Back from the visit. The customer supplies subassemblies to builders of humanoid and teleoperated robots. It wants a left five-finger robot hand of human size, complete with wrist and forearm. Its buyers bolt the hand to arms they already have, and set it to work with tools made for people.

- **Volume and price:** 100 a year. It should list at about 30,000 dollars, so aim to build it for 12,000 or less.
- **Joints:** 22, wrist included, each with its position known at switch-on. Touch sensing on the palm and on the gripping side of every digit segment.
- **Strength:** 8 kg in a closed fist, at any wrist angle, round handles up to 28 mm thick. Any one fingertip holds 0.8 kg with its digit straight.
- **Speed:** fingers go from straight to fist within 1 s.
- **Wrist:** 60 degrees forward and back. Unbent, it also swings 40 degrees away from the thumb and 12 toward it.
- **Mass:** 1.86 kg, including whatever joins it to the robot.
- **Size:** at most 510 mm from the robot's flange to the longest fingertip, and 225 mm from heel to fingertip. The palm is at most 95 mm across, the forearm 115 x 95 mm.
- **Robot side:** flange to ISO 9409-1-50-4-M6, 24 V DC at up to 8 A, CAN. The robot's emergency stop cuts the supply.
- **Surroundings:** dry, indoors, 10 to 35 °C. A grip may be held for minutes. The robot's cameras watch the hand, so what they see must be dark and matt.
- **Service:** a lab technician renews worn running parts with hand tools.

We're a normal precision-engineering firm: sheet metal, welding, turning, milling, plastics printing and assembly in house. Castings, forgings, mouldings, gears, circuit boards and coatings come from regular suppliers.

# The design

**1. What the two payloads ask**

- Fist: 8 kg is 78.5 N, acting about 78 mm from the wrist centre. That is 6.1 N m, or about 6.5 N m with the hand's own weight.
- Fingertip: 0.8 kg is 7.85 N, acting 86 mm from a straight finger's knuckle. That is 0.68 N m.

**2. The digit motors go into the forearm**

A gearmotor for that torque is 16 mm across and 57 mm long. A finger's first link is 41 mm long, so motors in the fingers don't fit. In the palm, four fit side by side in two layers, so sixteen would need two lengths, 2 x 57 = 114 mm, where the whole palm has about 100. They would also hang 0.8 kg on the wrist.

Of the 22 joints, 18 are driven. Each finger's end joint follows its middle joint through two crossed 0.6 mm steel wires. Four more drives would add about 240 g and their price, and both targets are tight.

**3. Two sheathed cords for each drive**

A return spring would halve the cords, but it would work against every grip and have to overcome the sheath's friction. So each spool pays out one cord while it winds in the other. Bare cords over wrist pulleys would move with the wrist; sheaths largely uncouple the two, at the price of friction.

The motor gives 0.6 N m on a 2.5 mm spool radius, so a cord pulls 240 N. The 0.8 mm polyethylene braid breaks at 1,200 N. The gearhead runs at 0.6 / 0.88 = 68 % of its continuous rating.

Joint torque is 0.6 x (joint radius / 2.5) x exp(-0.05 x sheath bend in radians):

| Joint | Lever, mm | Needs, N m | Gives, N m |
|---|---|---|---|
| Finger spread | 102 | 0.80 | 1.0 |
| Knuckle | 86 | 0.68 | 0.74 |
| Middle with end joint | 45 + 20 | 0.51 | 0.62 |
| Thumb opposition | 106 | 0.83 | 0.88 |
| Thumb base | 100 | 0.79 | 0.87 |
| Thumb middle | 58 | 0.46 | 0.59 |
| Thumb end | 20 | 0.16 | 0.58 |

On the thumb's base hinge the cords pull at a radius of 6.5 mm, where the other hinges have 5. At 5.5 mm they would give only 0.87 x 5.5 / 6.5 = 0.74 N m, short of the 0.79 it needs. To make room for this pulley, the slot in the swivel's fork reaches 7.2 mm behind the pin, where the links' forks have 5.8, and the cord anchor in the thumb's first link sits 1 mm further out than in the other links.

**4. Motors lie across the forearm**

Upright in two tiers they would take 2 x (57 + 16) = 146 mm, with the lower spools buried under the upper motors. Lying across, eight to a plate and interleaved at 17 mm, they take 7 x 17 + 16 = 135 mm. Every spool then faces a flank, where a technician can reach it. The two 4 mm plates carry the load, so the shell needs only a 1.2 mm wall.

**5. One finger design, four times**

Fingers are 16 mm wide and 19.5 mm apart. Each hinge is a tongue in a fork on a 3 mm hardened pin. A 5 mm composite bush carries 770 N, over three times the cord's pull. Cord pulleys turn on the bushes' inner ends, and the angle magnet sits beside them. V notches on the palm side allow 90 degrees, and the links' backs meet as the straight stop.

**6. The thumb turns in the heel**

A swivel on two ball bearings turns from 7 to 120 degrees, and the thumb leans 30 to 90 degrees out from it. Past 98 degrees it must lean out by at least 60, or it lies on the palm pad.

**7. Two rams share both wrist axes**

A gearmotor on each axis would need 6.5 / 0.6 = 11 times a digit drive's torque, in a wrist that must also pass 32 sheaths. Two linear actuators behind the wrist share the work. Equal strokes bend it, opposite strokes swing it.

They stand 22.5 mm behind the bending axis, but at 70 degrees forward the lever is only 7.3 mm. Each then holds 6.5 / 0.0073 / 2 = 445 N on average, against a controlled mean of 550. With the load turned to the worst side I estimate 680 N in one ram, which is rated at 750.

Two crossing pins in a steel block make the joint, each borne at both ends. The rams' ball eyes are our own, because catalogue ones don't swing 45 degrees.

**8. A plate carries the palm's load**

A 2.5 mm plate ties the fingers to the heel, and a bridge in front holds the other ends of their spread pins. The back cover only closes the hand. The palm cover also carries the pad, and passes a handle's push on to heel and bridge.

**9. Sensing, wiring and heat**

- Hall chips read 20 joints; the rams' absolute encoders give the other two.
- Fifteen touch boards and a palm film sense contact. An eight-core cable runs from board to board along each digit.
- The wrist bundle has 7 + 6 + 7 + 6 + 7 = 33 places: 32 sheaths, with the palm's cable in the middle.
- A held fist makes about 25 W. At half its free flow, the 30 mm fan's air warms by about 20 K.

**10. Processes for 100 a year**

Nine plastic shapes would need nine injection moulds. At, say, 8,000 dollars each, that is 720 dollars on each of the first 100 hands. Printing needs none.

**Making**

- Links, palm frame, heel and wrist fork: 7075, milled and black anodised. Link channels open to the palm side, so cutters reach them.
- Drive plates, base flange and adapter: 6061, milled.
- Wrist cross, yoke and ball studs: 42CrMo4, because their loaded sections are small.
- Spools: C45, turned and broached. Pulleys: brass, turned.
- Covers, tip shells and hinge caps: PA12, powder-printed and dyed.
- Pads: NBR, press-moulded.
- Bought: 16 gearmotors, two actuators, bearings, bushes, pins, magnets, fan and socket.

**Assembly**

1. Screw the main board and the actuators' foot bracket to the base flange.
2. Fit motors and spool units to the plates; add top plate, wrist fork and driver boards, and plug in their leads.
3. Pin the digits together. Set the fingers between frame and bridge, then add heel, thumb and yoke.
4. Pin the hand to the forearm. Run sheaths, cords and sensor cables.
5. Bed the touch boards; snap on pads and tip shells.
6. Fit the palm covers, the rear shell with its fan, and the actuators.
7. Tension the cords, calibrate, and close the front shell.
8. Bolt the adapter to the robot, then the hand to the adapter.

For service, four screws free the front shell and lay every adjuster of the driving cords open. Cords are renewed through windows in the spool housings.

**Check against the brief**

- 22 joints, positions at switch-on, touch areas: met. Neighbouring magnets may shift a reading by up to 5 degrees, an estimate to be tested.
- 8 kg at any wrist angle: met for the wrist's bending; one ram's 680 N with a sideways load is to be tested. The fingers' hold, and the 28 mm handle: to be tested.
- 0.8 kg at a fingertip: missed by the thumb's opposition with the wrist fully bent, otherwise to be tested. The knuckle's 0.74 N m covers the 0.68 it needs at a sheath friction of 0.05, but at 0.06 it would be 0.67. A wrist bent by 70 degrees adds 1.22 radians of sheath bend, and leaves 0.74 x exp(-0.05 x 1.22) = 0.70 N m. The straight thumb's base gives 0.87 N m for the 0.79 it needs, and 0.87 x exp(-0.05 x 1.22) = 0.82 with the wrist so bent. But over its 11.7 radians of sheath bend, a friction of 0.06 would leave 0.87 x exp(-0.01 x 11.7) = 0.77 N m, which is short. The thumb's opposition has the least to spare: 0.88 N m for the 0.83 it needs, 0.88 x exp(-0.05 x 1.22) = 0.83 with the wrist so bent, and at a friction of 0.06 only 0.88 x exp(-0.01 x 11.5) = 0.78, which is short too. These needs leave out the digit's own weight: about 255 / 5 = 51 g at half its length, or 0.02 N m on a finger and 0.03 on the thumb. With the wrist bent, the thumb's opposition is then short even at 0.05, so the cords' radius on its hub must grow beyond 6.5 mm. If the measured friction is above 0.05, the pulleys at the knuckles and the thumb's base must grow too.
- Fist within 1 s: met, 90 / 135 = 0.67 s.
- Wrist: met, 70 degrees each way, 45 and 15 sideways. At 70 degrees of bend only 5 of swing remain.
- Mass: missed. Digits 255, palm 140, wrist 100, digit drives 960, rams 250, forearm structure 372 and electrics 55 make 2.13 kg, 15 % over, and the steel-coil sheaths, cords and leads have still to be weighed and added. I keep the fingertip force rather than fit smaller motors. A cure would take at least 270 / 16 = 17 g off each 60 g drive, so once the mass of the brakes named below is known, the customer must say whether its buyers' arms can carry them on top of the hand's full mass.
- Length: met, 455 mm overall and 200 from heel to fingertip, or 213 with the lugs that hang under the heel.
- Palm and forearm: met, 82 mm and 101 x 82 mm.
- Flange: met, four M6 screws on a 50 mm circle, a 31.5 mm spigot and a 6 mm pin hole. CAN: met, on the supply socket's second pair. Supply: met, 16 x 0.3 + 2 x 1 = 6.8 A, about 7 with fan and electronics.
- 35 °C with a held grip: to be tested. About 55 °C is expected inside, and the boards cut current above 60.
- Dark and matt: met by anodising, blackening and dye. The supply socket, low on the forearm, would show bright nickel, and the two bushes in the wrist fork bare steel ends, so both have a matt black coat, kept off contacts and lining.
- Service with hand tools: to be tested. Hinge pins and bushes are pressed in and bearings bonded, so the punches and supports for changing them must be worked out.
- Build cost: not costed. Suppliers' prices and our own hours must be added up against the 12,000 dollars before release. Coupled end joints, one finger design, printed covers and catalogue motors serve it.

Two weak spots remain. There are no brakes, so an emergency stop drops the load; the host must set it down before a planned stop. Its covers and joints aren't sealed, so the hand stays in dry, clean rooms.

The first can't stay, for a falling 8 kg tool can break a foot: the drives that close the fist and both rams need spring-set brakes that grip when the supply or, in heat, the current is cut. Between plates 59 mm apart a 57 mm motor leaves only 2 mm, so the brakes' place has to be worked out along with their torque, mass, current and price, and a hand release for anyone caught.

**Open points**

The model that follows doesn't yet have the brakes, or the larger cord radius on the thumb's hub.

- Brakes: no release without them.
- Mass: no release without the customer's answer.

design.py (build123d, millimetres) builds the pieces and their assembly, and ends with product, the parts list, where each made piece names the folder of its shop programs. Its other words: bodies: what moves as one, the first standing still; joins: how the copies of a body hold; joints: a tree, each at 0 in the pose drawn; holds_by: the pair that keeps a setting, or hand, or load; stops: copies that meet at the end of a range; loops: pins that close a linkage; couples: gears, screws, belts and cables; springs: their two ends; cables: drawn only; order: each copy with the way it comes from, and how far; show: about six seconds of the product at work; stands: false if it is held, hung or bolted down; mounted: what a wall, door or bench holds; part_of: the larger machine; yearly: how many are made in a year; spec: the ratings, loads, sizes and flows of such a product; drives: what moves each axis; tools: tool points with their payload. Part 1 of 4:

FILE: design.py
"""Left five-finger tendon hand with 22 axes, on a forearm with a push-rod wrist."""

import math
from functools import cache
from typing import NamedTuple

from build123d import *


# x runs across the palm to the little finger, y to the back of the hand. Heights count from the wrist centre.
WRIST_Z = 247  # above the adapter's spigot

# Digits: index, middle, ring, little
FINGERS = ("index", "middle", "ring", "little")
FINGER_PITCH, FINGER_Y = 19.5, 14.5
FINGER_X = [(k - 1.5) * FINGER_PITCH for k in range(4)]
KNUCKLE_Z = (110, 117, 109, 101)
SPREAD_DROP = 16  # spread axis under the knuckle axis
SPREAD_Z = [z - SPREAD_DROP for z in KNUCKLE_Z]
BASE_L, MIDDLE_L, TIP_L = 41, 25, 28
THUMB_BASE_L, THUMB_MIDDLE_L = 42, 38
THUMB_X, THUMB_Y, THUMB_Z, THUMB_OFFSET = -23, 2, 46, 6

CURL = (44, 43, 0, 0)
THUMB_TURN, THUMB_LEAN, THUMB_CURL = 35, 49, (24, 18)
BEND_RANGE, SPREAD_RANGE = 90, 15
TURN_RANGE, LEAN_RANGE, ACROSS_PALM = (7, 120), (30, 90), (98, 60)  # turned past the first angle, the thumb leans out by the second or lies on the palm's pad
PITCH_RANGE, YAW_RANGE = (-70, 70), (-15, 45)  # the wrist's field is rounded, like a human's: at 35, 50, 60 and 70 of pitch either way the controller allows 30, 20, 15 and 5 of yaw

# Links: z along the link from its own hinge, the palm side toward -y
LINK_W, LINK_FRONT, LINK_BACK, THUMB_BACK = 16, 7, 7.5, 8.5
BACK_R, FRONT_R = 4, 1.5
EAR_R, HINGE_GAP = 5.4, 0.2  # ears, pulleys and caps make one barrel
EAR_FILLET = 1.3  # where an ear meets its notch, the cutter's radius stays
FORK_W, TONGUE_W, CHANNEL_W = 12.6, 11, 7.4
FLOOR_T, FORK_DEPTH, POCKET_R = 1.4, 5.8, 1.6
RIB_X, RIB_L = -0.2, 3.4  # ribs in the channel leave a lane beside them
ANCHOR_Z, ANCHOR_TOP, ANCHOR_Y, ANCHOR_D, CORD_FLARE = 7, 2.2, 4.1, 1.7, 0.4  # a cord enters every anchor by a flared mouth
COUPLING_BACK, KNOT_D = 7, 2.2
STOP_BACK, STOP_L, STOP_TOP, STOP_Y = 19, 4.5, -4.6, (-3, 1)  # sheath stop, from the next hinge
SOCKET_D, SOCKET_DEPTH, CORD_HOLE = 1.6, 3, 1.1  # drilled with long-series drills, through a bush of the jig that reaches into the channel
RECESS_W, RECESS_DEPTH, RECESS_END, RECESS_R = 10.2, 1.4, 7, 1.3  # a pad's recess ends in a wall, so far from each hinge
SNAP_DEPTH, SNAP_H, SNAP_PLAY, SNAP_CUTTER_D = 0.6, 0.7, 0.05, 6  # the grooves in which a pad's beads catch
PAD_W, PAD_T, PAD_EDGE, PAD_GAP, PAD_R = 10, 2.8, 1.7, 8, 0.9
TOUCH_W, TOUCH_T, TOUCH_SHORT, TOUCH_LONG, TOUCH_PLAY = 9.8, 0.8, 9, 22, 0.1  # each board has a pocket of its own under the recess
NOSE_W, NOSE_L, NOSE_R = 6.8, {TOUCH_SHORT: 2, TOUCH_LONG: 3}, 1  # a board's nose reaches along the channel, and holds its Hall chip close to the hinge's magnet
HALL_IN, LANDS_IN = 2, (4.2, 1.1)  # the chip from the nose's end; the cables' lands from there, and from the far end
THUMB_STEP, THUMB_STEP_Y, THUMB_EAR_R = 7.7, -5.2, 7.4
GUARD_W, GUARD_T, GUARD_GAP, GUARD_Z, GUARD_FOOT = 12, 1.3, 1.2, (2.5, 21), 5
FLANK_CUTTER_R, FLANK_DEPTH, SWEEP_DROP, SWEEP_BOW, PIN_RING_R = 0.75, 0.25, 8.5, 0.07, 2.4  # the crease that sweeps over a middle link's flanks, and the ring round the thumb's pins

# Hinge: a pin in the fork, two flanged bushes in the tongue, three lanes between them
PIN_D, PIN_L, LEAD_IN = 3, 16, 0.3
PRESS, SLIP = 0.03, 0.02  # reamed under size for a pin, over size for a glued ring
BUSH_D, BUSH_FLANGE, BUSH_FLANGE_T, BUSH_LEAD, HINGE_BUSH_L, SPREAD_BUSH_L = 4.5, 7.5, 0.75, 0.5, 5, 3  # 770 N at a length of 5, where a cord pulls 240 N
LANE_W, LANE_X, WHEEL_PLAY = 2.4, 2.45, 0.1  # a pulley turns on the free end of a wrapped bush, which stands over its size there
PULLEY_R, THUMB_PULLEY_R, GROOVE_W = 5, 6.5, 1.3
THUMB_ANCHOR_Z = 8  # in the thumb's base link the cord anchor makes room for the larger pulley
RING_D, RING_BORE, RING_W, RING_FLAT = 7, 3.3, 1.5, 3  # the angle magnet lies in a pocket of the hinge cap, keyed by its flat
CAP_WALL, CAP_PLAY = 0.8, 0.1  # the cap rides on the pin, and a flat of its own lies on a fin in the fork
CAP_W, CAP_R, FIN_TOP = RING_W + CAP_WALL, RING_D / 2 + CAP_PLAY + CAP_WALL, RING_FLAT + CAP_PLAY + CAP_WALL
FIN_X, FIN_END, FIN_ROOT, BLOCK_FIN_ROOT = (0.2, 1.1), 2.5, 3.8, 2.5  # from the pin; in a knuckle block the cutter must pass behind it
CAP_ANGLES = (-70, 20, 35)  # a cap's barrel from and to, and where its slope ends
SADDLE_R, SADDLE_AT, SADDLE_X = 10, -4.8, (-3.15, -0.65)  # where sheaths pass a hinge, the cap has a saddle: the radius of their middle, and y and z of its centre
CORD_D, WIRE_D = 0.8, 0.6  # low-creep polyethylene braid that breaks at 1200 N, five times its rated pull; stainless 7 x 49 rope for the coupling wires, made for pulleys of 15 diameters
SLEEVE_D, SLEEVE_L, SLEEVE_LIFT = 2.2, 3, 0.4  # crimped on each end of a pair of coupling wires; in a base link it seats in the cutter's radius
WIRE_ADJUSTER_L, WIRE_ADJUSTER_HEAD, WIRE_ADJUSTER_OUT, WIRE_TAKE_UP, WIRE_BORE = 6, (4, 2), 0.5, 1.5, 1.4  # head: across flats, long
SHEATH_D, SENSOR_D = 1.5, 0.9  # flat-wire steel coil with a liner of PTFE-filled polyimide; eight-core sensor cable of fine strands

# Fingertip rows: z, half width, front, back
TIP_ROWS = ((0, 8, -7, 7.5), (7, 8, -7.4, 7.5), (14, 8, -7.8, 7.3), (19, 7.6, -7, 6.8), (23, 6.4, -5.2, 5.8), (26, 4.4, -2.7, 4.3), (27.5, 2.4, -0.8, 3), (TIP_L, 0.9, 0.4, 1.9))
TIP_PAD_Z, TIP_SEAM_Y, TIP_SEAM_ANGLE, TIP_LEDGE = 7.2, -3.6, 13, 0.5
CORE_L, CORE_BACK, CORE_FLOOR, CORE_ANCHOR_Y, CORE_PLAY = 17.5, 5.5, 0.9, 3.1, 0.1
CORE_STEP, CORE_STEP_BACK, CORE_RAIL_Y = 12, 5.2, 0.7  # past this step only a frame for the touch board is left, and the knots or the adjuster lie open
DIMPLE_AT, DIMPLE_D, BARB_H, BARB_RAMP = (-0.3, 9.5), 2.4, 0.55, 20  # the shell snaps onto the core, and is prised off at its open front

# Knuckle block, about its spread axis
BLOCK_T, BLOCK_BOTTOM, BLOCK_SHOULDER = 9.4, -4, 5.6
BLOCK_SOCKET_X, BLOCK_SOCKET_Y, BLOCK_SOCKET_DEPTH = 2.8, 3, 7.5
SPREAD_ARM, SPREAD_CORD_Y = 6.7, -1.5
PASSAGE_Z, PASSAGE_X, PASSAGE_FLOOR, PASSAGE_R = (-5, 11.8), ((-6.7, -3.5), (-3.7, 0.3)), 1, 1.3  # an open slot in the back, past the spread pin: its ends, and its walls at each
MAGNET_D, MAGNET_T, BLOCK_MAGNET, SPREAD_CHIP = 3, 1, (-5.5, -1.8), (-4, -6)  # x, z: over the whole range the magnet only nears its Hall chip

# Thumb swivel, about its axis at the height of the base hinge
SWIVEL_REAR, SWIVEL_TOP, SWIVEL_WALL, SWIVEL_FLOOR, SWIVEL_BOTTOM, SWIVEL_EDGE = -7, 5, -1.2, -11.5, -13.5, 1
CHEEK_ROWS, CHEEK_CENTRE = ((0, 1), (0.9, 0.94), (1.7, 0.74), (2.3, 0.4), (2.5, 0.1)), (2, -3.5)  # the mound on the fork's front flank: height, share of the flank
HUB_D, HUB_Z, HUB_CORD_R, HUB_CORD_Z, HUB_KNOT_ANGLE = 14, -17.2, 6.5, -15.2, 30
SPINDLE_D, SPINDLE_Z, SPINDLE_SHOULDER = 6, (-27.9, -17.5), 7.2
SWIVEL_SOCKET_Z, SWIVEL_PASSAGE, SWIVEL_PASSAGE_D, SWIVEL_FIN_H = 3.2, (-2.2, -5.95), 4.6, 2.1
TURN_MAGNET_D, TURN_MAGNET_L, TURN_MAGNET_AT = 4, 6, (0, -10.8)  # lies across the swivel's axis: y, z
THUMB_PLAY = 0.6  # between the covers and all that the thumb sweeps
SWIVEL_BEARING, WASHER_T = (SPINDLE_D, 13, 3.5, 15, 1), 0.5  # F686, 440 N static

# Palm rows: z, half width, ball of the thumb, front, thumb-side blend, swell under the little finger, back, its fall to the sides, valley depth
PALM_ROWS = (
    (11, 29.5, 0.1, -10.6, 20, 0, 28.4, 4, 0.1),
    (17, 34, 1, -11.2, 15, 0, 28.7, 4.2, 0.3),
    (25, 37, 3, -10.6, 10, 0.2, 28.9, 4.2, 1),
    (34, 38.6, 3, -9.8, 8, 0.5, 29.2, 3.7, 1.6),
    (60, 40, 0.6, -7.6, 8, 2, 29.8, 2.5, 2),
    (80, 40.6, 0.6, -6, 8, 2.2, 30.2, 1.9, 2.2),
    (94, 41, 0.3, -4.8, 11, 1.2, 30.5, 1.5, 2.2),
)
PALM_TOP, CAP_Z, CAP_Y = 118, (112, 114.5, 111.5, 106), 24.6
WALL, SEAM_Y, SEAM_GAP = 1.6, 12.5, 0.2
BROW = ((-46, 94), (-34, 94.5), (-24, 95), (-17, 98.5), (-11, 101), (-4, 98.5), (4, 94.5), (14, 92.5), (22, 88), (31, 85.5), (46, 85.5))  # the palm's top edge: x, z
BROW_Y, BROW_ANGLE = -3, 25
HOLLOW_AT, HOLLOW_R, HOLLOW_H = (-36, -13, 55), 23.5, 25  # the scoop round the thumb: centre, radius, half height
PALM_PAD = ((-10, 98), (-2, 94), (11, 90.5), (15.5, 85), (17.5, 66), (20.5, 54), (27.5, 43), (28, 32), (26, 23.5), (21, 20.5), (6, 20.5), (0, 25), (-3.5, 45), (-9.5, 63), (-18, 75), (-26, 84), (-25.5, 90), (-18, 93))
PAD_PROUD, PAD_BACK_Y, PAD_TILT, FILM_T, PAD_FLOOR = 0.4, -8.1, 4.7, 0.3, 3
RIB_PITCH, RIB_GROOVE, RIB_DEPTH, RIB_FIELDS, RIB_MARGIN = 2.5, 1, 0.6, ((25, 8), (67, 10)), 2  # fields: lowest groove, count
CREASES = (((20, 86), (21, 68), (24, 56), (31, 45)), ((-7, 13), (-4.5, 28), (-7, 46), (-13, 63), (-22, 75.5), (-32, 84)), ((-10.5, 13), (-8.6, 22), (-8, 32)))
CREASE_W, CREASE_DEPTH = 1.2, 0.5

# Inside the palm
FRAME_Y, FRAME_T, FRAME_FOOT_Z, FRAME_WAIST_Z, TAB_R = 20, 2.5, 15.5, 30, 5.2
FRAME_WINDOW = (-12, 12, 52, 74)
BRIDGE_Y, BRIDGE_T, BRIDGE_BOTTOM = 7, 2, (77, 66)
PILLAR_DROP, PILLAR_H, PILLAR_GAP, PILLAR_END = 10, 7, 4.3, 37.6
COVER_SCREWS = ((-19.5, 71), (22.5, 49.5), (-10, 40), (10, 36))
HEEL_Z, HEEL_X, HEEL_FRONT, HEEL_RING_R, HEEL_RELIEF, HEEL_NOTCH = (13, 27.5), (-18, 15.5), -3.8, 8.3, (9, 18.9), 6.5
HEEL_SCREWS, HEEL_DOWELS, HEEL_SHELL_SCREW = [(x, z) for x in (-9.5, 9.5) for z in (18, 25)], ((-13.5, 21.5), (13.2, 21.5)), (6, 23.5)
POST_X, POST_Y, POST_TOP, POST_SOCKETS = (-10.5, -6.5), (-2.5, 6.5), 33, 2.5
BUNDLE_ROWS, BUNDLE_PITCH, BUNDLE_Y, BUNDLE_ARM = (7, 6, 7, 6, 7), 1.55, 16.4, (-2, 6)  # the sheaths cross the open wrist behind its ear
DOWEL_D, DOWEL_L, DOWEL_PRESS = 2.5, 6, 0.02  # the m6 dowel adds 0.005
PALM_BOARD = ((-36, 79), (-14.5, 75), (-11.3, 63), (-11.3, 54), (36.5, 54), (36.5, 81.5), (22, 81.5), (16, 89.5), (0, 89.5), (-5, 97.5), (-17, 97.5), (-21, 90.5), (-36, 90.5))
PALM_BOARD_T, BOARD_BOSS_D, BOARD_BOSS_H, SHELL_BOSS_D = 1, 5, 0.5, 6.4
SWIVEL_SENSOR, TAPE_T, SHELL_FLOOR, SHELL_PILOT = (-11.5, 13), 0.4, 1.2, 1.2
SHELF_T, POST_RELIEF = 1.2, 2.3  # the palm shell's shelf under the swivel, at its edge; the room beside the heel's post, toward the thumb
FILM_TAIL, FILM_SLOT = (12, 46), (6, 3.4)  # the slot passes the film's JST SH plug

# Wrist. The yaw axis lies over the pitch axis, so that both pins run right through the cross, and each is borne at both ends
YAW_Z, YAW_PLAY, WRIST_PIN_L = 5.5, 0.05, 20
YAW_BUSH = (5, 7, 5, 10, 1)  # bore, outside, length, flange across and thick
CROSS_W, CROSS_Y, CROSS_Z, CROSS_CHAMFER, CROSS_PORT = 11, (-3.5, 5.5), (-3.6, 10), 1.8, (1, -0.8)  # port: across, height
YAW_EAR_R, YAW_EAR_T, YAW_EAR_FLARE, YAW_EAR_ROOT = 5, (4, 5), 2.1, 2  # the front ear, then the rear; the fillets at their flanks and between them. The front ear stands in view before the cross
HEEL_NOSE_X, HEEL_NOSE_TOP, WRIST_GAP_X = 9, 17.3, 8.6  # the nose carries the front ear; the gap in the palm shell passes the support's ears
PITCH_STOP, SHELF_Z = 72, -6.2  # bent so far forward, the front ear meets the edge of a shelf in the support
WRIST_EAR_R, WRIST_EAR_T, SIDE_PLAY = 5, 4, 0.1
SUPPORT_FOOT, SUPPORT_KNEE, SUPPORT_SLOT_Z = (-17, -1), -14.5, -8.6
SUPPORT_W = CROSS_W + 2 * (SIDE_PLAY + WRIST_EAR_T)
SUPPORT_SCREWS = [(x, y) for x in (-4, 4) for y in (-13, -5)]
WRAPPED_BUSH_BORE, WRAPPED_BUSH_OD, WRAPPED_BUSH_L, WRAPPED_BUSH_WALL, WRAPPED_BUSH_CH = 4, 5.5, 4, 0.75, 0.5

# Push rods. The balls stand a little over the pitch axis and the feet far down, which evens out the lever at both ends of the range
ROD_X, ROD_Y, ROD_Z = 24, 22.5, 2
FOOT_Z = -220
LUG_X, LUG_W, LUG_R = 14.5, 6, 4.3  # to its outer face
YOKE_X, YOKE_T, YOKE_BAR_Z, YOKE_CORNER = 15.5, 5.5, 11.2, 2.1
EYE_D, EYE_W, EYE_DROP, EYE_BLEND, EYE_LIP, EYE_FLARE = 14, 6, 14, 30, 1.2, 60  # the lip and its flare let the stud swing 49 degrees
BALL_D, BALL_PLAY, BALL_FACE, BALL_KEY, KEEPER_D, KEEPER_T = 10, 0.04, 4.2, (4, 3), 11, 2  # key: across flats, deep
STUD_L, STUD_THREAD, STUD_THREAD_L, ROD_THREAD, ROD_THREAD_L = ROD_X - LUG_X, 6, LUG_W, 4, 5
NECK_D, NECK_R, COLLAR_D, COLLAR_T, RELIEF_D, RELIEF_W = (4.4, 5.5), 0.5, 8.4, 1, 4.6, 1.6  # the collar's back is a cone of 45 degrees
RAM_D, RAM_L, CASE_D, CASE_LOBE, CASE_LOBE_D, CASE_TOP, CASE_CAP = 8, 70, 14, 8, 12, -29, 2.5
CASE_MOUTH = (10, 8)  # across, deep: the ram's wiper and guide lie under it, and the eye's shank dips 6.1 into it
LOBE_BOTTOM, CASE_MOTOR_D, CASE_MOTOR_Y, CASE_MOTOR_TOP, CASE_BOTTOM = -55, 16, 1.5, -110, -162

# Forearm rows: z, half width, growth of the front, fullness of the arch, trough floor, half width of the spine, outer wall of the trough
ARM_ROWS = (
    (-6, 37.5, -1, 0.42, -8.5, 9.4, 33.5),
    (-50, 42, 3.8, 0.45, -6, 9, 33.5),
    (-90, 49.4, 12, 0.56, 4, 11, 31.5),
    (-130, 50, 13, 0.6, 5.4, 12.5, 31.5),
    (-232, 50, 13, 0.6, 7, 14.5, 31.5),
)
ARM_TOP, ARM_LIP_Z, ARM_FRONT, ARM_CREASE, ARM_BACK, ARM_SPINE = -15.5, -8.5, -32.5, -20, 12, 15
ARM_WALL = 1.2
SPINE_NOTCH = (-1, ((2.5, ARM_TOP + 0.5), (4.2, -21), (5.5, -26.5)))  # the spine's top is narrowed, for the lugs when the wrist bends back and yaws: from y on, and its edge in x and z
FLANK_X, FLANK_Y, FLANK_TOP = 39, 9, -62  # the front shell takes the flanks with it, and so lays all adjusters open
VENT_X, VENT_Z, VENT_PITCH, VENT_COUNT, VENT_W, VENT_Y = 40, (-220, -105), 5, 5, 2, (-24, 2)
POD_X, POD_Y, POD_TOP, GRILLE_W, GRILLE_PITCH = 17.3, 21.2, -164, 3.4, 4.8  # the fan's housing on the spine
FAN_S, FAN_T, FAN_PITCH, FAN_HOLE, FAN_BORE, FAN_HUB, FAN_Z, FAN_BOSS_H = 30, 10, 24, 3.2, 27.6, 16, -181.5, 5.4
FAN_SCREWS = [(way * FAN_PITCH / 2, way * FAN_PITCH / 2) for way in (1, -1)]

# Mounting. The adapter is the tool's side of ISO 9409-1-50-4-M6: it is bolted to the robot first, and the hand to its four ears
FLANGE_TOP, FLANGE_T, FLANGE_REAR = ARM_ROWS[-1][0], 6, 28
WELL_FLOOR, WELL_R, WELL_WALL, WELL_Y = 1.5, 2.1, 2, (-44, 0)  # the pocket under the main board: floor, corners, wall round the pilot, front and rear
SIDE_WELL_X, SIDE_WELL_Y = 47, (-30, 8)  # the pocket outside each rib
ISO_Y, ISO_CIRCLE, ISO_PILOT, ISO_FACE, ISO_THREAD, ISO_DOWEL, ISO_HEAD = -10, 50, 31.5, 63, 6, 6, 11
ADAPTER_T, ADAPTER_BORE, ADAPTER_SINK, SPIGOT_H, SPIGOT_PLAY = 6, 26, 2, 3, 0.03
MOUNT_SCREWS, MOUNT_EAR_R = [(side * x, y) for side in (-1, 1) for x, y in ((42, -45), (39, 17.5))], 5

# Inside the forearm
PLATE_X, PLATE_T, PLATE_Y, PLATE_NECK_Y, PLATE_WAIST, PLATE_HEAD_Y, PLATE_HEAD_Z = 29.5, 4, (-32.5, -1), (-28, -15), (-76, -66), (-20.5, -9.5), -32
AIR_SLOT, REBATE = (13, 19), 3  # slot: wide, long
TOP_PLATE_Z, TOP_PLATE_NOSE, TOP_PLATE_TAIL, TOP_PLATE_END, TOP_SCREW_Y, SUPPORT_SEAT, SUPPORT_SINK = (-28.5, -20.5), (12, -25), 7.8, 34.7, (-18, -12), 0.5, 2.5
FOOT_SCREW_Y, FOOT_RIB = (-28.5, -20.7, -12.8, -5), (6, 7)
SHELL_SCREW_Z, EDGE_SCREW_X = (-80, -222.8), PLATE_X + PLATE_T / 2
SHELL_HOLE = 2.4  # ISO 273 medium for M2: it takes up the scatter of a printed shell between its upper and lower screws
GEARHEAD_D, GEARHEAD_L = 16, 30.5  # four planetary stages, rated 0.88 N m continuous
MOTOR_D, MOTOR_L, ENCODER_L, MOTOR_PILOT, MOTOR_BOSS, MOTOR_SCREW_R = 14, 57, 2.5, 5, 1.5, 5  # the length takes in the gearhead, a motor of 24 and its encoder
SHAFT_D, SHAFT_HEX, SHAFT_L, HEX_PLAY = 3, 2.5, 6.4, 0.02
MOTOR_Y, MOTOR_TOP_Z, MOTOR_PITCH, MOTOR_ROWS, MOTOR_FLOOR = (-23.5, -6.5), -94, 17, 8, 1.6
SPOOL_BEARING = (4, 9, 2.5, 10.3, 0.6)  # F684: bore, outside, width, flange across and thick. 225 N static; the nearer of the two takes 195 N at the current limit
SPOOL_R, SPOOL_DRUM, SPOOL_FLANGE, SPOOL_SHOULDER, SPOOL_FOOT = 2.5, 6.4, 8.6, (5.2, 0.2), 2  # shoulder: across, long; foot: over the motor's face
SPOOL_HOLE, SPOOL_MOUTH, SPOOL_HOLE_Z, DEAD_TURNS = 1.2, 1.5, 2.4, 2  # six turns fit between the two holes: the dead turns of both cords, and a working wrap of up to 0.96
HOUSING_W, HOUSING_H, HOUSING_FOOT, HOUSING_TAIL, HOUSING_TAIL_R, HOUSING_SINK, HOUSING_TILT = 11, 11.7, 13, -7.4, 3, 3, 45  # tilted, so that the sheaths pass between the housings
HOUSING_STEP, HOUSING_RELIEF = 6, (1.7, 2)  # past this step the foot is thinner: on the stop screw's side, and on the other
WINDOW_L, WINDOW_R = 7, 2.1  # in both flanks, as wide as the drum
CORD_LEVEL, ADJUSTER_L, ADJUSTER_HEAD, ADJUSTER_OUT = 0.5, 8, (4, 2.5), 1  # head: across flats, long; 5 of take-up
SPRING_D, SPRING_WIRE, SPRING_COILS, SPRING_FREE, SPRING_FITTED = 3, 0.4, 7, 8.6, 5  # 7.6 N as fitted, and 2.8 N with the plunger 2.3 out
PLUNGER_BORE, PLUNGER_PLAY, PLUNGER_FLOOR, PLUNGER_CUP, PLUNGER_HEAD = 4.5, 0.06, 5.6, 3.2, 4
PLUNGER_TRAVEL = (-0.4, 3)  # from its rim on the floor to the end of its slot; 7 of it are in the bore as set, 4.2 at the current limit and 4 at the stop
PLUNGER_SCREW_Y, PLUNGER_SLOT = 10.8, (1.8, 1.3)  # slot: wide, its floor from the axis
LANE_AT, LANE_TOP, GATE_AT, BOW_AT = (35.6, 8.3), -76, (38, -11, -64), (-24, -55)  # the sheaths' way: behind the housings, behind the plates' necks, and a bow over the motors
DRIVER_BOARD, DRIVER_EAR, DRIVER_Z, BOARD_T = (40, 51), (EDGE_SCREW_X + 3, 5.6), (-119, -187), 1.6
MAIN_BOARD, MAIN_Y, MAIN_BOSS_H, MAIN_SCREWS = (57, 44), -17, 2.5, [(x, y) for x in (-25.5, 25.5) for y in (-35.5, -7)]
BRACKET_T, BRACKET_TOP, BRACKET_SCREW_X = 9, -200, 4.5
SOCKET_Z, SOCKET_THREAD, SOCKET_L = -211, 16, 19  # M12 panel socket
PLUG_PORT = (9.4, 11)  # in each trough's floor, before its actuator's plug

# Plugs: where each mouth lies on its board
PALM_PLUG_X, PALM_PLUG_Z = (-5.2, 6.7, 18.6, 30.5), 54.8  # front row for thumb, swivel sensor, trunk and film; back row for the fingers
SH_LEVEL, GH_LEVEL = 1.4, 2.1  # a lead over its board, in a JST SH and a JST GH plug. On the palm board only the 24 V trunk has a GH
MOTOR_PLUG_PITCH = 9.9
DRIVER_INLET_X, DRIVER_PLUG_X, FAN_PLUG_X, FRONT_PLUG_Y, SUPPLY_PLUG_Y = 2.5, (-12.4, 6.6), 19.7, -35, -8
BUS_PLUG_X, RAM_PLUG_X, REAR_PLUG_Y = 12.5, 23.4, 4.6


def sin(degrees):
    return math.sin(math.radians(degrees))


def cos(degrees):
    return math.cos(math.radians(degrees))


def tan(degrees):
    return math.tan(math.radians(degrees))


def across(y):
    """The x-z plane at y; its normal points to the palm side."""
    return Plane.XZ.offset(-y)


def panel(x0, x1, y0, y1, r=0.0):
    """A rectangle between its edges, with rounded corners."""
    with BuildSketch() as sketch:
        with Locations(((x0 + x1) / 2, (y0 + y1) / 2)):
            RectangleRounded(x1 - x0, y1 - y0, r) if r else Rectangle(x1 - x0, y1 - y0)
    return sketch.sketch


def figure(*points):
    """A polygon through its corners, in either sense."""
    area = sum(a[0] * b[1] - a[1] * b[0] for a, b in zip(points, points[1:] + points[:1]))
    with BuildSketch() as sketch:
        Polygon(*(points if area > 0 else points[::-1]), align=None)
    return sketch.sketch


def corners(sketch, test):
    return sketch.vertices().filter_by(lambda v: test(v.X, v.Y))


def blended(points, z):
    """A level face through (x, y, blend) corners, each eased over its blend length."""
    at = [Vector(x, y, z) for x, y, _ in points]
    eased = []
    for k, here in enumerate(at):
        ends = [here + (other - here).normalized() * min(points[k][2], (other - here).length * share)
                for other, blend in ((at[k - 1], points[k - 1][2]), (at[(k + 1) % len(at)], points[(k + 1) % len(at)][2]))
                for share in [0.94 * points[k][2] / (points[k][2] + blend)]]
        eased.append((ends[0], here, ends[1]))
    edges = []
    for arc, following in zip(eased, eased[1:] + eased[:1]):
        edges += [Edge.make_bezier(*arc), Edge.make_line(arc[2], following[0])]
    return Face(Wire(edges))


def row_at(rows, z):
    """The row at height z, on curves through the given rows that never overshoot them."""
    rows = sorted(rows)
    rates = [[(v - u) / (b[0] - a[0]) for u, v in zip(a, b)] for a, b in zip(rows, rows[1:])]
    slopes = [rates[0], *([2 * p * q / (p + q) if p * q > 0 else 0 for p, q in zip(a, b)] for a, b in zip(rates, rates[1:])), rates[-1]]
    k = min(max(sum(row[0] <= z for row in rows) - 1, 0), len(rows) - 2)
    h = rows[k + 1][0] - rows[k][0]
    t = (z - rows[k][0]) / h
    return [(1 + 2 * t) * (1 - t) ** 2 * a + t * (1 - t) ** 2 * h * p + t * t * (3 - 2 * t) * b + t * t * (t - 1) * h * q
            for a, b, p, q in zip(rows[k], rows[k + 1], slopes[k], slopes[k + 1])]


def steps(first, last, count):
    return [first + (last - first) * k / (count - 1) for k in range(count)]


PITCH = {1.6: 0.35, 2: 0.4, 2.5: 0.45, 3: 0.5, 4: 0.7, 6: 1}
CLEARANCE = {1.6: 1.8, 2: 2.2, 2.5: 2.7, 3: 3.4, 4: 4.5, 6: 6.6}
X, Y, Z = Vector(1, 0, 0), Vector(0, 1, 0), Vector(0, 0, 1)


class Hole(NamedTuple):
    """kind: drill, ream, tap, flat (a counterbore) or mouth (only a lead-in). A blind one is drilled on past its depth and ends in the drill's point."""
    at: tuple
    along: Vector
    d: float
    depth: float
    kind: str = "drill"
    blind: bool = False
    lead: float = 0.0

    @property
    def drill_d(self):
        return {"tap": self.d - PITCH.get(self.d, 0), "ream": round(self.d, 1) - 0.15}.get(self.kind, self.d)

    @property
    def drill_depth(self):
        return self.depth + self.blind * {"tap": 1.5 * PITCH.get(self.d, 0) + 0.1, "ream": 0.6}.get(self.kind, 0)


def holes(*drilled):
    """The solids that the holes take away."""
    solids = []
    for hole in drilled:
        r, core = hole.d / 2, hole.drill_d / 2
        outline = [(0, 0), (r + hole.lead, 0), (r, hole.lead)] if hole.lead else [(0, 0), (r, 0)]
        outline += [(r, hole.depth)] if hole.depth > hole.lead else []
        outline += [(core, hole.depth), (core, hole.drill_depth)] if hole.drill_depth > hole.depth else []
        solids.append(Plane(hole.at, z_dir=hole.along).location * turned(*outline, (0, hole.drill_depth + hole.blind * core * tan(31))))
    return solids


def reamed(centre, along, d, width):
    """A reamed bore through a width, with a lead-in at both mouths."""
    near, far = (tuple(Vector(centre) + along * way * width / 2) for way in (-1, 1))
    return [Hole(near, along, d, width, "ream", lead=LEAD_IN), Hole(far, -along, d, LEAD_IN, "mouth", lead=LEAD_IN)]


def sunk(at, along, thread, depth):
    """A clearance hole for an ISO 10642 head."""
    return Hole(at, along, CLEARANCE[thread], depth, lead=(2.24 * thread + 0.1 - CLEARANCE[thread]) / 2)


def counterbored(at, along, thread, depth, head_d, head_depth):
    return [Hole(at, along, CLEARANCE[thread], depth), Hole(at, along, head_d, head_depth, "flat")]


def socket(at, along, wall, depth=SOCKET_DEPTH):
    """A sheath's seat, deeper than a cord ever slackens, with the hole for the cord through the wall."""
    return [Hole(at, along, SOCKET_D, depth, blind=True), Hole(tuple(Vector(at) + along * depth), along, CORD_HOLE, wall - depth + 0.3)]


def anchor(at, along, depth):
    """The hole behind which a cord is knotted. The point of a wider drill flares its mouth."""
    clear = POCKET_R / 2
    return [Hole(tuple(Vector(at) - along * clear), along, ANCHOR_D + 2 * CORD_FLARE, clear + 0.2, blind=True), Hole(at, along, ANCHOR_D, depth)]


def tangent(point, centre, r, side):
    """Where a line from the point touches the circle, on its left (1) or right (-1)."""
    dx, dy = point[0] - centre[0], point[1] - centre[1]
    angle = math.atan2(dy, dx) - side * math.acos(r / math.hypot(dx, dy))
    return centre[0] + r * math.cos(angle), centre[1] + r * math.sin(angle)


def concave(builder):
    """The sharp inside corners of the outline that is being sketched."""
    face = builder.faces()[0]
    inside = lambda v: sum(face.is_inside((v.X + 0.02 * cos(a), v.Y + 0.02 * sin(a), 0)) for a in range(4, 360, 10))
    return face.outer_wire().vertices().filter_by(lambda v: inside(v) > 19)


@cache
def turned(*points):
    """A solid of revolution about z, from its (radius, z) corners."""
    with BuildPart() as part:
        with BuildSketch(Plane.XZ):
            add(figure(*points))
        revolve(axis=Axis.Z)
    return part.part


def prism(sketch, plane, amount, both=False):
    with BuildPart() as part:
        with BuildSketch(plane):
            add(sketch)
        extrude(amount=amount, both=both)
    return part.part


# ---------------------------------------------------------------- digits

def link_section(back):
    with BuildSketch() as section:
        add(panel(-LINK_W / 2, LINK_W / 2, -LINK_FRONT, back))
        fillet(corners(section, lambda x, y: y > 0), BACK_R)
        fillet(corners(section, lambda x, y: y < 0), FRONT_R)
    return section.sketch


def link_wedge(length, back):
    """A link from the side without its ears: square stops at the back, a notch of 45 degrees at each end in front."""
    gap = HINGE_GAP / 2
    return figure((back, gap), (back, length - gap), (0, length - gap), (-LINK_FRONT, length - LINK_FRONT - gap), (-LINK_FRONT, LINK_FRONT + gap), (0, gap))


def on_circle(z, r):
    return lambda x, y: abs(math.hypot(x, y - z) - r) < 1e-4 and abs(x) > 1 and y * (1 if z == 0 else -1) > (0 if z == 0 else -z)


def link_profile(length, back):
    with BuildSketch() as profile:
        add(link_wedge(length, back))
        with Locations((0, 0), (0, length)):
            Circle(EAR_R)
        for z in (0, length):
            fillet(corners(profile, on_circle(z, EAR_R)), EAR_FILLET)
    return profile.sketch


def ear_room(back, square=False):
    """What each flank of a link gives up to the fork that carries it."""
    if square:
        return panel(-2 * back, 2 * back, -2 * EAR_R, THUMB_STEP)
    gap, far = HINGE_GAP / 2, 1.5 * back
    with BuildSketch() as room:
        add(figure((far, -far), (far, gap), (0, gap), (-far, far + gap), (-far, -far)))
        Circle(EAR_R + HINGE_GAP)
        fillet(corners(room, on_circle(0, EAR_R + HINGE_GAP)), EAR_FILLET - HINGE_GAP)
    return room.sketch


def fork_slot(length):
    return panel(-FORK_W / 2, FORK_W / 2, length - FORK_DEPTH, length + 2 * EAR_R, POCKET_R)


def fork_fin(length, root):
    """Keeps the hinge cap and its magnet from turning, and leaves the sensor cable a way beside it."""
    return panel(*FIN_X, length - root, length + FIN_END)


def fork_room(length, back, root):
    with BuildPart() as room:
        with BuildSketch(across(back - FLOOR_T)):
            add(fork_slot(length))
        extrude(amount=LINK_W)
        with BuildSketch(across(FIN_TOP)):
            add(fork_fin(length, root))
        extrude(amount=-back, mode=Mode.SUBTRACT)
    return room.part


def anchor_z(length):
    """Where the cord anchor of a link of this length begins."""
    return THUMB_ANCHOR_Z if length == THUMB_BASE_L else ANCHOR_Z


def link_ribs(length, stop, coupled):
    """Ribs in the channel as (side, z from, z to, top): the cord anchor, the sheath stop, the anchor of the coupling wires."""
    ribs = [(1, anchor_z(length), anchor_z(length) + RIB_L, ANCHOR_TOP)]
    if stop:
        ribs.append((1, length - STOP_BACK, length - STOP_BACK + STOP_L, STOP_TOP))
    if coupled:
        ribs.append((-1, length - COUPLING_BACK - RIB_L, length - COUPLING_BACK, ANCHOR_TOP))
    return ribs


def channel(length, ribs):
    """The channel from the palm side, round the given ribs."""
    half = CHANNEL_W / 2
    with BuildSketch() as plan:
        add(panel(-half, half, -2 * EAR_R, length - FORK_DEPTH + POCKET_R))
        for side, z0, z1, _ in ribs:
            add(panel(*sorted((side * RIB_X, side * LINK_W)), z0, z1), mode=Mode.SUBTRACT)
        if ribs:
            fillet(corners(plan, lambda x, y: 0 < y < length - FORK_DEPTH and abs(x) > half - 0.01), POCKET_R)
    return plan.sketch


RIB_HOLE_X = LANE_X - 0.4


def hinge_holes(length):
    return [*reamed((0, 0, 0), -X, BUSH_D, TONGUE_W), *reamed((0, 0, length), -X, PIN_D - PRESS, LINK_W)]


def cord_holes(length, stop, coupled):
    drilled = anchor((RIB_HOLE_X, ANCHOR_Y, anchor_z(length)), Z, RIB_L + 0.5)
    if stop:
        drilled += [hole for y in STOP_Y for hole in socket((RIB_HOLE_X, y, length - STOP_BACK - 0.3), Z, STOP_L + 0.3, SOCKET_DEPTH + 0.3)]
    if coupled:
        drilled += anchor((-RIB_HOLE_X, ANCHOR_Y, length - COUPLING_BACK), -Z, RIB_L + 0.5)
    return drilled


LINKS = {  # length, back, sheath stop, coupling anchor, square shoulder
    "base": (BASE_L, LINK_BACK, True, True, False),
    "middle": (MIDDLE_L, LINK_BACK, False, False, False),
    "thumb base": (THUMB_BASE_L, THUMB_BACK, True, False, True),
    "thumb middle": (THUMB_MIDDLE_L, THUMB_BACK, True, False, False),
}
RECESS_Y = RECESS_DEPTH - LINK_FRONT  # the recess's floor, which is level with the touch board's comb


def seat_lengths(length):
    """For a link of this length: the recess of its pad, and its touch board. The thumb's two links take the same pad."""
    return (THUMB_MIDDLE_L if length == THUMB_BASE_L else length) - 2 * RECESS_END, TOUCH_SHORT if length == MIDDLE_L else TOUCH_LONG


def snap_grooves(recess, play=0.0):
    """Width, length and corner of what a disc cutter sweeps between the recess's end walls."""
    return RECESS_W + 2 * (SNAP_DEPTH - play), recess - 2 * (2 * SNAP_PLAY + play), SNAP_CUTTER_D / 2 - play


def flank_lines(kind):
    """The circles (y, z, radius) along which a link's flanks are creased."""
    length, back = LINKS[kind][:2]
    front, rear = Vector(-LINK_FRONT, length - SWEEP_DROP), Vector(back - FRONT_R, 0)
    sweep = Edge.make_three_point_arc(front, (front + rear) / 2 + Z.cross(rear - front) * SWEEP_BOW, rear)
    return [(sweep.arc_center.X, sweep.arc_center.Y, sweep.radius)] * kind.endswith("middle") + [(0, length, PIN_RING_R)] * kind.startswith("thumb")


def link(kind):
    length, back, stop, coupled, square = LINKS[kind]
    ribs, (recess, board) = link_ribs(length, stop, coupled), seat_lengths(length)
    with BuildPart() as part:
        with BuildSketch(Plane.XY.offset(-EAR_R)):
            add(link_section(back))
        extrude(amount=length + 2 * EAR_R)
        with BuildSketch(Plane.YZ):
            add(link_profile(length, back))
            if square:
                add(panel(-LINK_W, THUMB_STEP_Y, EAR_R / 2, THUMB_STEP), mode=Mode.SUBTRACT)
        extrude(amount=LINK_W, both=True, mode=Mode.INTERSECT)
        for side in (1, -1):
            with BuildSketch(Plane.YZ.offset(side * TONGUE_W / 2)):
                add(ear_room(back, square))
            extrude(amount=side * LINK_W, mode=Mode.SUBTRACT)
            for y, z, r in flank_lines(kind):
                with Locations(Plane((side * (LINK_W / 2 + FLANK_CUTTER_R - FLANK_DEPTH), y, z), x_dir=Z, z_dir=X)):
                    Torus(r, FLANK_CUTTER_R, mode=Mode.SUBTRACT)
        with BuildSketch(across(back - FLOOR_T)):
            add(channel(length, ribs))
        extrude(amount=LINK_W, mode=Mode.SUBTRACT)
        add(fork_room(length, back, FIN_ROOT), mode=Mode.SUBTRACT)
        for side, z0, z1, top in ribs:
            with BuildSketch(across(top)):
                add(panel(-CHANNEL_W / 2, CHANNEL_W / 2, z0 - POCKET_R, z1 + POCKET_R))
            extrude(amount=LINK_W, mode=Mode.SUBTRACT)
        for floor, depth, size in ((RECESS_Y + TOUCH_T, TOUCH_T, (TOUCH_W + 2 * TOUCH_PLAY, board + 2 * TOUCH_PLAY, RECESS_R)), (RECESS_Y, RECESS_DEPTH, (RECESS_W, recess, RECESS_R)),
                                   (RECESS_Y, SNAP_H, snap_grooves(recess))):
            with BuildSketch(across(floor)):
                with Locations((0, length / 2)):
                    RectangleRounded(*size)
            extrude(amount=depth, mode=Mode.SUBTRACT)
        add(holes(*hinge_holes(length), *cord_holes(length, stop, coupled)), mode=Mode.SUBTRACT)
    return part.part


def make_base_link():
    return link("base")


def make_middle_link():
    return link("middle")


def make_thumb_base_link():
    return link("thumb base")


def make_thumb_middle_link():
    return link("thumb middle")


def block_profile():
    """The knuckle block from the side: the upper end of a link on a square foot."""
    gap = HINGE_GAP / 2
    with BuildSketch() as profile:
        add(figure((LINK_BACK, BLOCK_BOTTOM), (LINK_BACK, SPREAD_DROP - gap), (0, SPREAD_DROP - gap), (-LINK_FRONT, SPREAD_DROP - LINK_FRONT - gap), (-LINK_FRONT, BLOCK_BOTTOM)))
        with Locations((0, SPREAD_DROP)):
            Circle(EAR_R)
        fillet(corners(profile, on_circle(SPREAD_DROP, EAR_R)), EAR_FILLET)
    return profile.sketch


def block_pin_holes():
    return [*reamed((0, 0, SPREAD_DROP), -X, PIN_D - PRESS, LINK_W), *reamed((0, 0, 0), Y, PIN_D - PRESS, BLOCK_T)]


def block_cord_holes():
    height = SPREAD_DROP - FORK_DEPTH - BLOCK_BOTTOM
    return [
        Hole((BLOCK_MAGNET[0], -BLOCK_T / 2, BLOCK_MAGNET[1]), Y, MAGNET_D + 0.05, MAGNET_T, blind=True),
        *(hole for side in (1, -1) for hole in socket((BLOCK_SOCKET_X, side * BLOCK_SOCKET_Y, BLOCK_BOTTOM), Z, height, BLOCK_SOCKET_DEPTH)),
        *(Hole((side * SPREAD_ARM, SPREAD_CORD_Y, BLOCK_BOTTOM), Z, CORD_HOLE, -BLOCK_BOTTOM) for side in (1, -1)),
        *(Hole((side * LINK_W / 2, SPREAD_CORD_Y, 0), -side * X, KNOT_D, 2.1, blind=True) for side in (1, -1)),
    ]


def block_passage():
    """The slot in which the curl's two sheaths and the sensor cable are laid."""
    (low, high), (mouth, end) = PASSAGE_Z, PASSAGE_X
    with BuildSketch() as slot:
        add(figure((mouth[0], low), (mouth[1], low), (end[1], high), (end[0], high)))
        fillet(corners(slot, lambda x, y: y > 0), PASSAGE_R)
    return slot.sketch


def make_knuckle_block():
    with BuildPart() as part:
        with BuildSketch(Plane.XY.offset(BLOCK_BOTTOM)):
            add(link_section(LINK_BACK))
        extrude(amount=SPREAD_DROP + EAR_R - BLOCK_BOTTOM)
        with BuildSketch(Plane.YZ):
            add(block_profile())
        extrude(amount=LINK_W, both=True, mode=Mode.INTERSECT)
        with BuildSketch(Plane.YZ):
            for side in (1, -1):
                add(panel(*sorted((side * BLOCK_T / 2, side * LINK_W)), BLOCK_BOTTOM, BLOCK_SHOULDER))
        extrude(amount=LINK_W, both=True, mode=Mode.SUBTRACT)
        add(fork_room(SPREAD_DROP, LINK_BACK, BLOCK_FIN_ROOT), mode=Mode.SUBTRACT)
        with BuildSketch(across(PASSAGE_FLOOR)):
            add(block_passage())
        extrude(amount=-LINK_BACK, mode=Mode.SUBTRACT)
        add(holes(*block_pin_holes(), *block_cord_holes()), mode=Mode.SUBTRACT)
    return part.part


TIP_SEAM = Plane((0, TIP_SEAM_Y, TIP_PAD_Z), x_dir=(1, 0, 0), z_dir=(0, -cos(TIP_SEAM_ANGLE), sin(TIP_SEAM_ANGLE)))


def seam_y(z, behind=0.0):
    return TIP_SEAM_Y + (z - TIP_PAD_Z) * tan(TIP_SEAM_ANGLE) + behind / cos(TIP_SEAM_ANGLE)


@cache
def tip_body():
    faces = []
    for z in (*steps(0, 21, 7), 23.5, 25.4, 26.7, 27.5, TIP_L):
        _, half, front, back = row_at(TIP_ROWS, z)
        roundness = min(z / 22, 1)
        ease = min(half, (back - front) / 2)
        behind, before = ease * (0.62 + 0.3 * roundness), ease * (0.4 + 0.5 * roundness)
        faces.append(blended(((-half, front, before), (half, front, before), (half, back, behind), (-half, back, behind)), z))
    with BuildPart() as body:
        loft(faces)
    return body.part


def core_back(play=0.0):
    """(y, z) along the back of the fingertip's core, from the ears to its end."""
    return [(y + play, z + play) for y, z in ((CORE_BACK, ANCHOR_Z), (CORE_STEP_BACK, CORE_STEP), (CORE_RAIL_Y, CORE_STEP), (CORE_RAIL_Y, CORE_L))]


def core_profile():
    """The fingertip's metal core from the side; its front carries the touch board."""
    with BuildSketch() as profile:
        add(figure((EAR_R, 0), (CORE_BACK, 2), *core_back(), (seam_y(CORE_L, TOUCH_T), CORE_L), (seam_y(1, TOUCH_T), 1), (0, 0)))
        Circle(EAR_R)
        fillet(corners(profile, lambda x, y: x < 0 < y < EAR_R and abs(math.hypot(x, y) - EAR_R) < 1e-4), EAR_FILLET)
    return profile.sketch


def core_pockets():
    """The gap between the ears, right through, and the room for the board's parts."""
    half = CHANNEL_W / 2
    return panel(-half, half, -2 * EAR_R, ANCHOR_Z), panel(-half, half, 0, CORE_L - 1.2, POCKET_R)


def core_holes():
    """The thumb's cords end behind the plain anchor, a finger's wires on the adjuster in the thread."""
    wall = CORE_STEP - ANCHOR_Z
    dimples = [Hole((side * TONGUE_W / 2, *DIMPLE_AT), -side * X, DIMPLE_D, BARB_H, blind=True) for side in (1, -1)]
    return [*reamed((0, 0, 0), -X, BUSH_D, TONGUE_W), *anchor((RIB_HOLE_X, CORE_ANCHOR_Y, ANCHOR_Z), Z, wall), Hole((-RIB_HOLE_X, CORE_ANCHOR_Y, CORE_STEP), -Z, 3, wall, "tap"), *dimples]


def make_tip_core():
    gap, room = core_pockets()
    with BuildPart() as part:
        with BuildSketch(Plane.YZ):
            add(core_profile())
        extrude(amount=TONGUE_W / 2, both=True)
        for pocket, floor in ((gap, LINK_BACK), (room, CORE_FLOOR)):
            with BuildSketch(across(floor)):
                add(pocket)
            extrude(amount=LINK_W, mode=Mode.SUBTRACT)
        add(holes(*core_holes()), mode=Mode.SUBTRACT)
    return part.part

def tip_barbs():
    """Two pips that rise by a ramp, and catch in the core's dimples with a square back."""
    half, r, z = TONGUE_W / 2 + CORE_PLAY, DIMPLE_D / 2 - CORE_PLAY, DIMPLE_AT[1]
    ramp = ((half, z - r), (half - BARB_H, z - r + BARB_H / tan(BARB_RAMP)), (half - BARB_H, z + r))
    with BuildPart() as barbs:
        with BuildSketch(Plane.YZ):
            with Locations(DIMPLE_AT):
                Circle(r)
        extrude(amount=half + 0.5, both=True)
        with BuildSketch(Plane.XZ):
            add(figure(*ramp, *((-x, height) for x, height in ramp[::-1])))
        extrude(amount=LINK_W, both=True, mode=Mode.SUBTRACT)
    return barbs.part


def make_tip_shell():
    back, end, half = CORE_BACK + CORE_PLAY, CORE_L + CORE_PLAY, TONGUE_W / 2 + CORE_PLAY
    head = CORE_STEP + WIRE_TAKE_UP + WIRE_ADJUSTER_HEAD[1] + 0.5
    with BuildPart() as part:
        add(tip_body())
        with BuildSketch(Plane.YZ):
            add(ear_room(LINK_BACK))
            add(figure((seam_y(TIP_PAD_Z), TIP_PAD_Z), (seam_y(TIP_L + 1), TIP_L + 1), (-LINK_W, TIP_L + 1), (-LINK_W, 0), (-EAR_R, 0), (-EAR_R, TIP_PAD_Z)))
        extrude(amount=LINK_W, both=True, mode=Mode.SUBTRACT)
        with BuildSketch(Plane.YZ):
            add(figure((back, -1), *core_back(CORE_PLAY), (-LINK_W, end), (-LINK_W, -1)))
        extrude(amount=half, both=True, mode=Mode.SUBTRACT)
        for top, width in ((head, 2 * (back - CORE_ANCHOR_Y)), (head + SLEEVE_L, SLEEVE_D + 0.6)):  # room for the adjuster and its sleeve, or the knots
            with BuildSketch(Plane.XY.offset(top)):
                with Locations((0, CORE_ANCHOR_Y)):
                    SlotCenterToCenter(2 * RIB_HOLE_X, width)
            extrude(amount=ANCHOR_Z - top, mode=Mode.SUBTRACT)
        add(tip_barbs())
    return part.part


def make_tip_pad():
    """The rubber fingertip, set in from the shell's rim; it lies on z = 0 and points along y."""
    with BuildPart() as part:
        add(TIP_SEAM.location.inverse() * tip_body())
        with BuildSketch(Plane.YZ):
            add(figure((0.2, 0), (TIP_L, 0), (TIP_L, LINK_W), (8, LINK_W)))
        extrude(amount=LINK_W, both=True, mode=Mode.INTERSECT)
        for side in (1, -1):
            add(TIP_SEAM.location.inverse() * Pos(side * TIP_LEDGE, 0, 0) * tip_body(), mode=Mode.INTERSECT)
    return part.part


def pad_crown(length):
    half = PAD_W / 2
    with BuildPart() as crown:
        with BuildSketch(Plane.XZ):
            with BuildLine():
                ThreePointArc((half, PAD_EDGE), (0, PAD_T), (-half, PAD_EDGE))
                Polyline((-half, PAD_EDGE), (-half, 0), (half, 0), (half, PAD_EDGE))
            make_face()
        extrude(amount=length / 2 - PAD_GAP, both=True)
        fillet(crown.edges().filter_by(GeomType.CIRCLE), PAD_R)
    return crown.part


def link_pad(length):
    """A crowned rubber pad that snaps into the link's recess. At each end a tongue shuts the channel. It lies on z = 0, its length along y."""
    recess, foot = seat_lengths(length)[0], length / 2 - LINK_FRONT + RECESS_DEPTH - HINGE_GAP
    with BuildPart() as part:
        with BuildSketch():
            RectangleRounded(PAD_W, recess - 2 * SNAP_PLAY, RECESS_R)
            Rectangle(CHANNEL_W - 2 * TOUCH_PLAY, 2 * foot)
        extrude(amount=RECESS_DEPTH)
        with BuildSketch():
            RectangleRounded(*snap_grooves(recess, SNAP_PLAY))
        extrude(amount=SNAP_H - SNAP_PLAY)
        with BuildSketch(Plane.XZ):  # the beads' lead-in
            for side in (1, -1):
                add(figure((side * (PAD_W / 2 + 2 * SNAP_PLAY), 0), (side * (PAD_W / 2 + 2 * SNAP_PLAY + SNAP_H), 0), (side * (PAD_W / 2 + 2 * SNAP_PLAY + SNAP_H), SNAP_H * tan(35))))
        extrude(amount=foot, both=True, mode=Mode.SUBTRACT)
        with BuildSketch(Plane.YZ):
            add(figure((-foot, 0), (foot, 0), (foot - RECESS_DEPTH, RECESS_DEPTH), (RECESS_DEPTH - foot, RECESS_DEPTH)))
        extrude(amount=LINK_W, both=True, mode=Mode.INTERSECT)
        add(pad_crown(length))
    return part.part


def make_base_pad():
    return link_pad(BASE_L)


def make_middle_pad():
    return link_pad(MIDDLE_L)


def make_thumb_pad():
    return link_pad(THUMB_MIDDLE_L)


def make_thumb_guard():
    low, high = GUARD_Z
    inner = THUMB_BACK + GUARD_GAP
    with BuildPart() as part:
        with BuildSketch(across(inner)):
            add(panel(-GUARD_W / 2, GUARD_W / 2, low, high, 3))
        extrude(amount=-GUARD_T)
        with BuildSketch(across(inner)):
            add(panel(-BACK_R, BACK_R, low, low + GUARD_FOOT, 1))
        extrude(amount=GUARD_GAP)
    return part.part


def swivel_profile():
    """The thumb swivel from the side: a fork for the base hinge, which sweeps down into the hub."""
    centre, foot, brow = (THUMB_OFFSET, 0), (HUB_D / 2 + 0.6, SWIVEL_BOTTOM), (SWIVEL_REAR, SWIVEL_TOP)
    with BuildSketch() as profile:
        add(figure((SWIVEL_REAR, SWIVEL_BOTTOM), foot, tangent(foot, centre, THUMB_EAR_R, -1), centre, tangent(brow, centre, THUMB_EAR_R, 1), brow))
        with Locations(centre):
            Circle(THUMB_EAR_R)
        fillet(corners(profile, lambda x, y: x == SWIVEL_REAR and y > 0), 3)
    return profile.sketch


def swivel_slot():
    return panel(-FORK_W / 2, FORK_W / 2, SWIVEL_FLOOR, 20, 2.1)


def swivel_fin():
    return panel(*FIN_X, -FIN_TOP - SWIVEL_FIN_H, -FIN_TOP)


def hub_knot(r, z):
    return r * cos(HUB_KNOT_ANGLE), r * sin(HUB_KNOT_ANGLE), z


def swivel_holes():
    wall = SWIVEL_WALL - SWIVEL_REAR
    return [
        *reamed((0, THUMB_OFFSET, 0), -X, PIN_D - PRESS, LINK_W),
        Hole((0, 0, SPINDLE_Z[0]), Z, 3, 6.5, "tap", True),
        Hole((SWIVEL_PASSAGE[0], SWIVEL_REAR, SWIVEL_PASSAGE[1]), Y, SWIVEL_PASSAGE_D, wall + 0.3, lead=CORD_FLARE),
        *(hole for side in (1, -1) for hole in socket((LANE_X, SWIVEL_REAR - 0.2, side * SWIVEL_SOCKET_Z), Y, wall + 0.2)),
        Hole((LINK_W / 2, *TURN_MAGNET_AT), -X, TURN_MAGNET_D + 0.05, (LINK_W + TURN_MAGNET_L) / 2, blind=True),
        Hole(hub_knot(HUB_D / 2, HUB_CORD_Z), -Vector(hub_knot(1, 0)), ANCHOR_D, KNOT_D, blind=True),
        Hole(hub_knot((SPINDLE_SHOULDER + KNOT_D) / 2 + 0.05, HUB_Z), Z, KNOT_D, 2.8, blind=True),
    ]


def make_thumb_swivel():
    r, floor, half = HUB_D / 2, HUB_CORD_R - CORD_D / 2, GROOVE_W / 2
    with BuildPart() as slot:
        with BuildSketch(across(SWIVEL_WALL)):
            add(swivel_slot())
        extrude(amount=-20)
        with BuildSketch(across(THUMB_OFFSET + FIN_END)):
            add(swivel_fin())
        extrude(amount=20, mode=Mode.SUBTRACT)
    with BuildPart() as part:
        with BuildSketch(Plane.YZ):
            add(swivel_profile())
        extrude(amount=LINK_W / 2, both=True)
        rear_flank = part.faces().sort_by(Axis.X)[-1]
        fillet(rear_flank.edges().filter_by(lambda e: e.center().Z > SWIVEL_BOTTOM + 0.1), SWIVEL_EDGE)
        add(slot.part, mode=Mode.SUBTRACT)
        add(turned((0, SPINDLE_Z[0]), (SPINDLE_D / 2 - LEAD_IN, SPINDLE_Z[0]), (SPINDLE_D / 2, SPINDLE_Z[0] + LEAD_IN), (SPINDLE_D / 2, SPINDLE_Z[1]), (SPINDLE_SHOULDER / 2, SPINDLE_Z[1]),
                   (SPINDLE_SHOULDER / 2, HUB_Z), (r - 0.05, HUB_Z), (r - 0.05, HUB_CORD_Z - half), (floor, HUB_CORD_Z - half), (floor, HUB_CORD_Z + half),
                   (r - 0.05, HUB_CORD_Z + half), (r - 0.05, SWIVEL_BOTTOM), (0, SWIVEL_BOTTOM)))
        add(holes(*swivel_holes()), mode=Mode.SUBTRACT)
    return part.part


def make_thumb_cheek():
    """The smooth mound over the swivel's front flank and the pin's end."""
    flank = Pos(-CHEEK_CENTRE[0], -CHEEK_CENTRE[1]) * swivel_profile().face()
    with BuildPart() as part:
        loft([Plane.YZ.offset(-LINK_W / 2 - height) * Pos(CHEEK_CENTRE) * flank.transform_geometry(Matrix([[share, 0, 0, 0], [0, share, 0, 0], [0, 0, 1, 0]])) for height, share in CHEEK_ROWS])
    return part.part


SPACER_L = HEEL_Z[1] - HEEL_RELIEF[1] - 2 * (SWIVEL_BEARING[2] - SWIVEL_BEARING[4])


def make_swivel_spacer():
    """Stands between the inner rings of the swivel's bearings."""
    with BuildPart() as part:
        Cylinder(SPINDLE_SHOULDER / 2, SPACER_L)
        Cylinder(SPINDLE_D / 2 + 0.015, SPACER_L, mode=Mode.SUBTRACT)
    return part.part


def pulley_outline(r=PULLEY_R):
    """Its groove is as deep as the cord is thick."""
    bore, floor, rim, half, lip = (BUSH_D + WHEEL_PLAY) / 2, r - CORD_D / 2, r + CORD_D / 2, LANE_W / 2, GROOVE_W / 2
    return (bore, -half), (rim, -half), (rim, -lip), (floor, -lip), (floor, lip), (rim, lip), (rim, half), (bore, half)


def pulley(r):
    with BuildPart() as part:
        with BuildSketch(Plane.XZ):
            add(figure(*pulley_outline(r)))
        revolve(axis=Axis.Z)
    return part.part


def make_pulley():
    return pulley(PULLEY_R)


def make_thumb_pulley():
    """The thumb's base hinge has the longest lever to hold."""
    return pulley(THUMB_PULLEY_R)
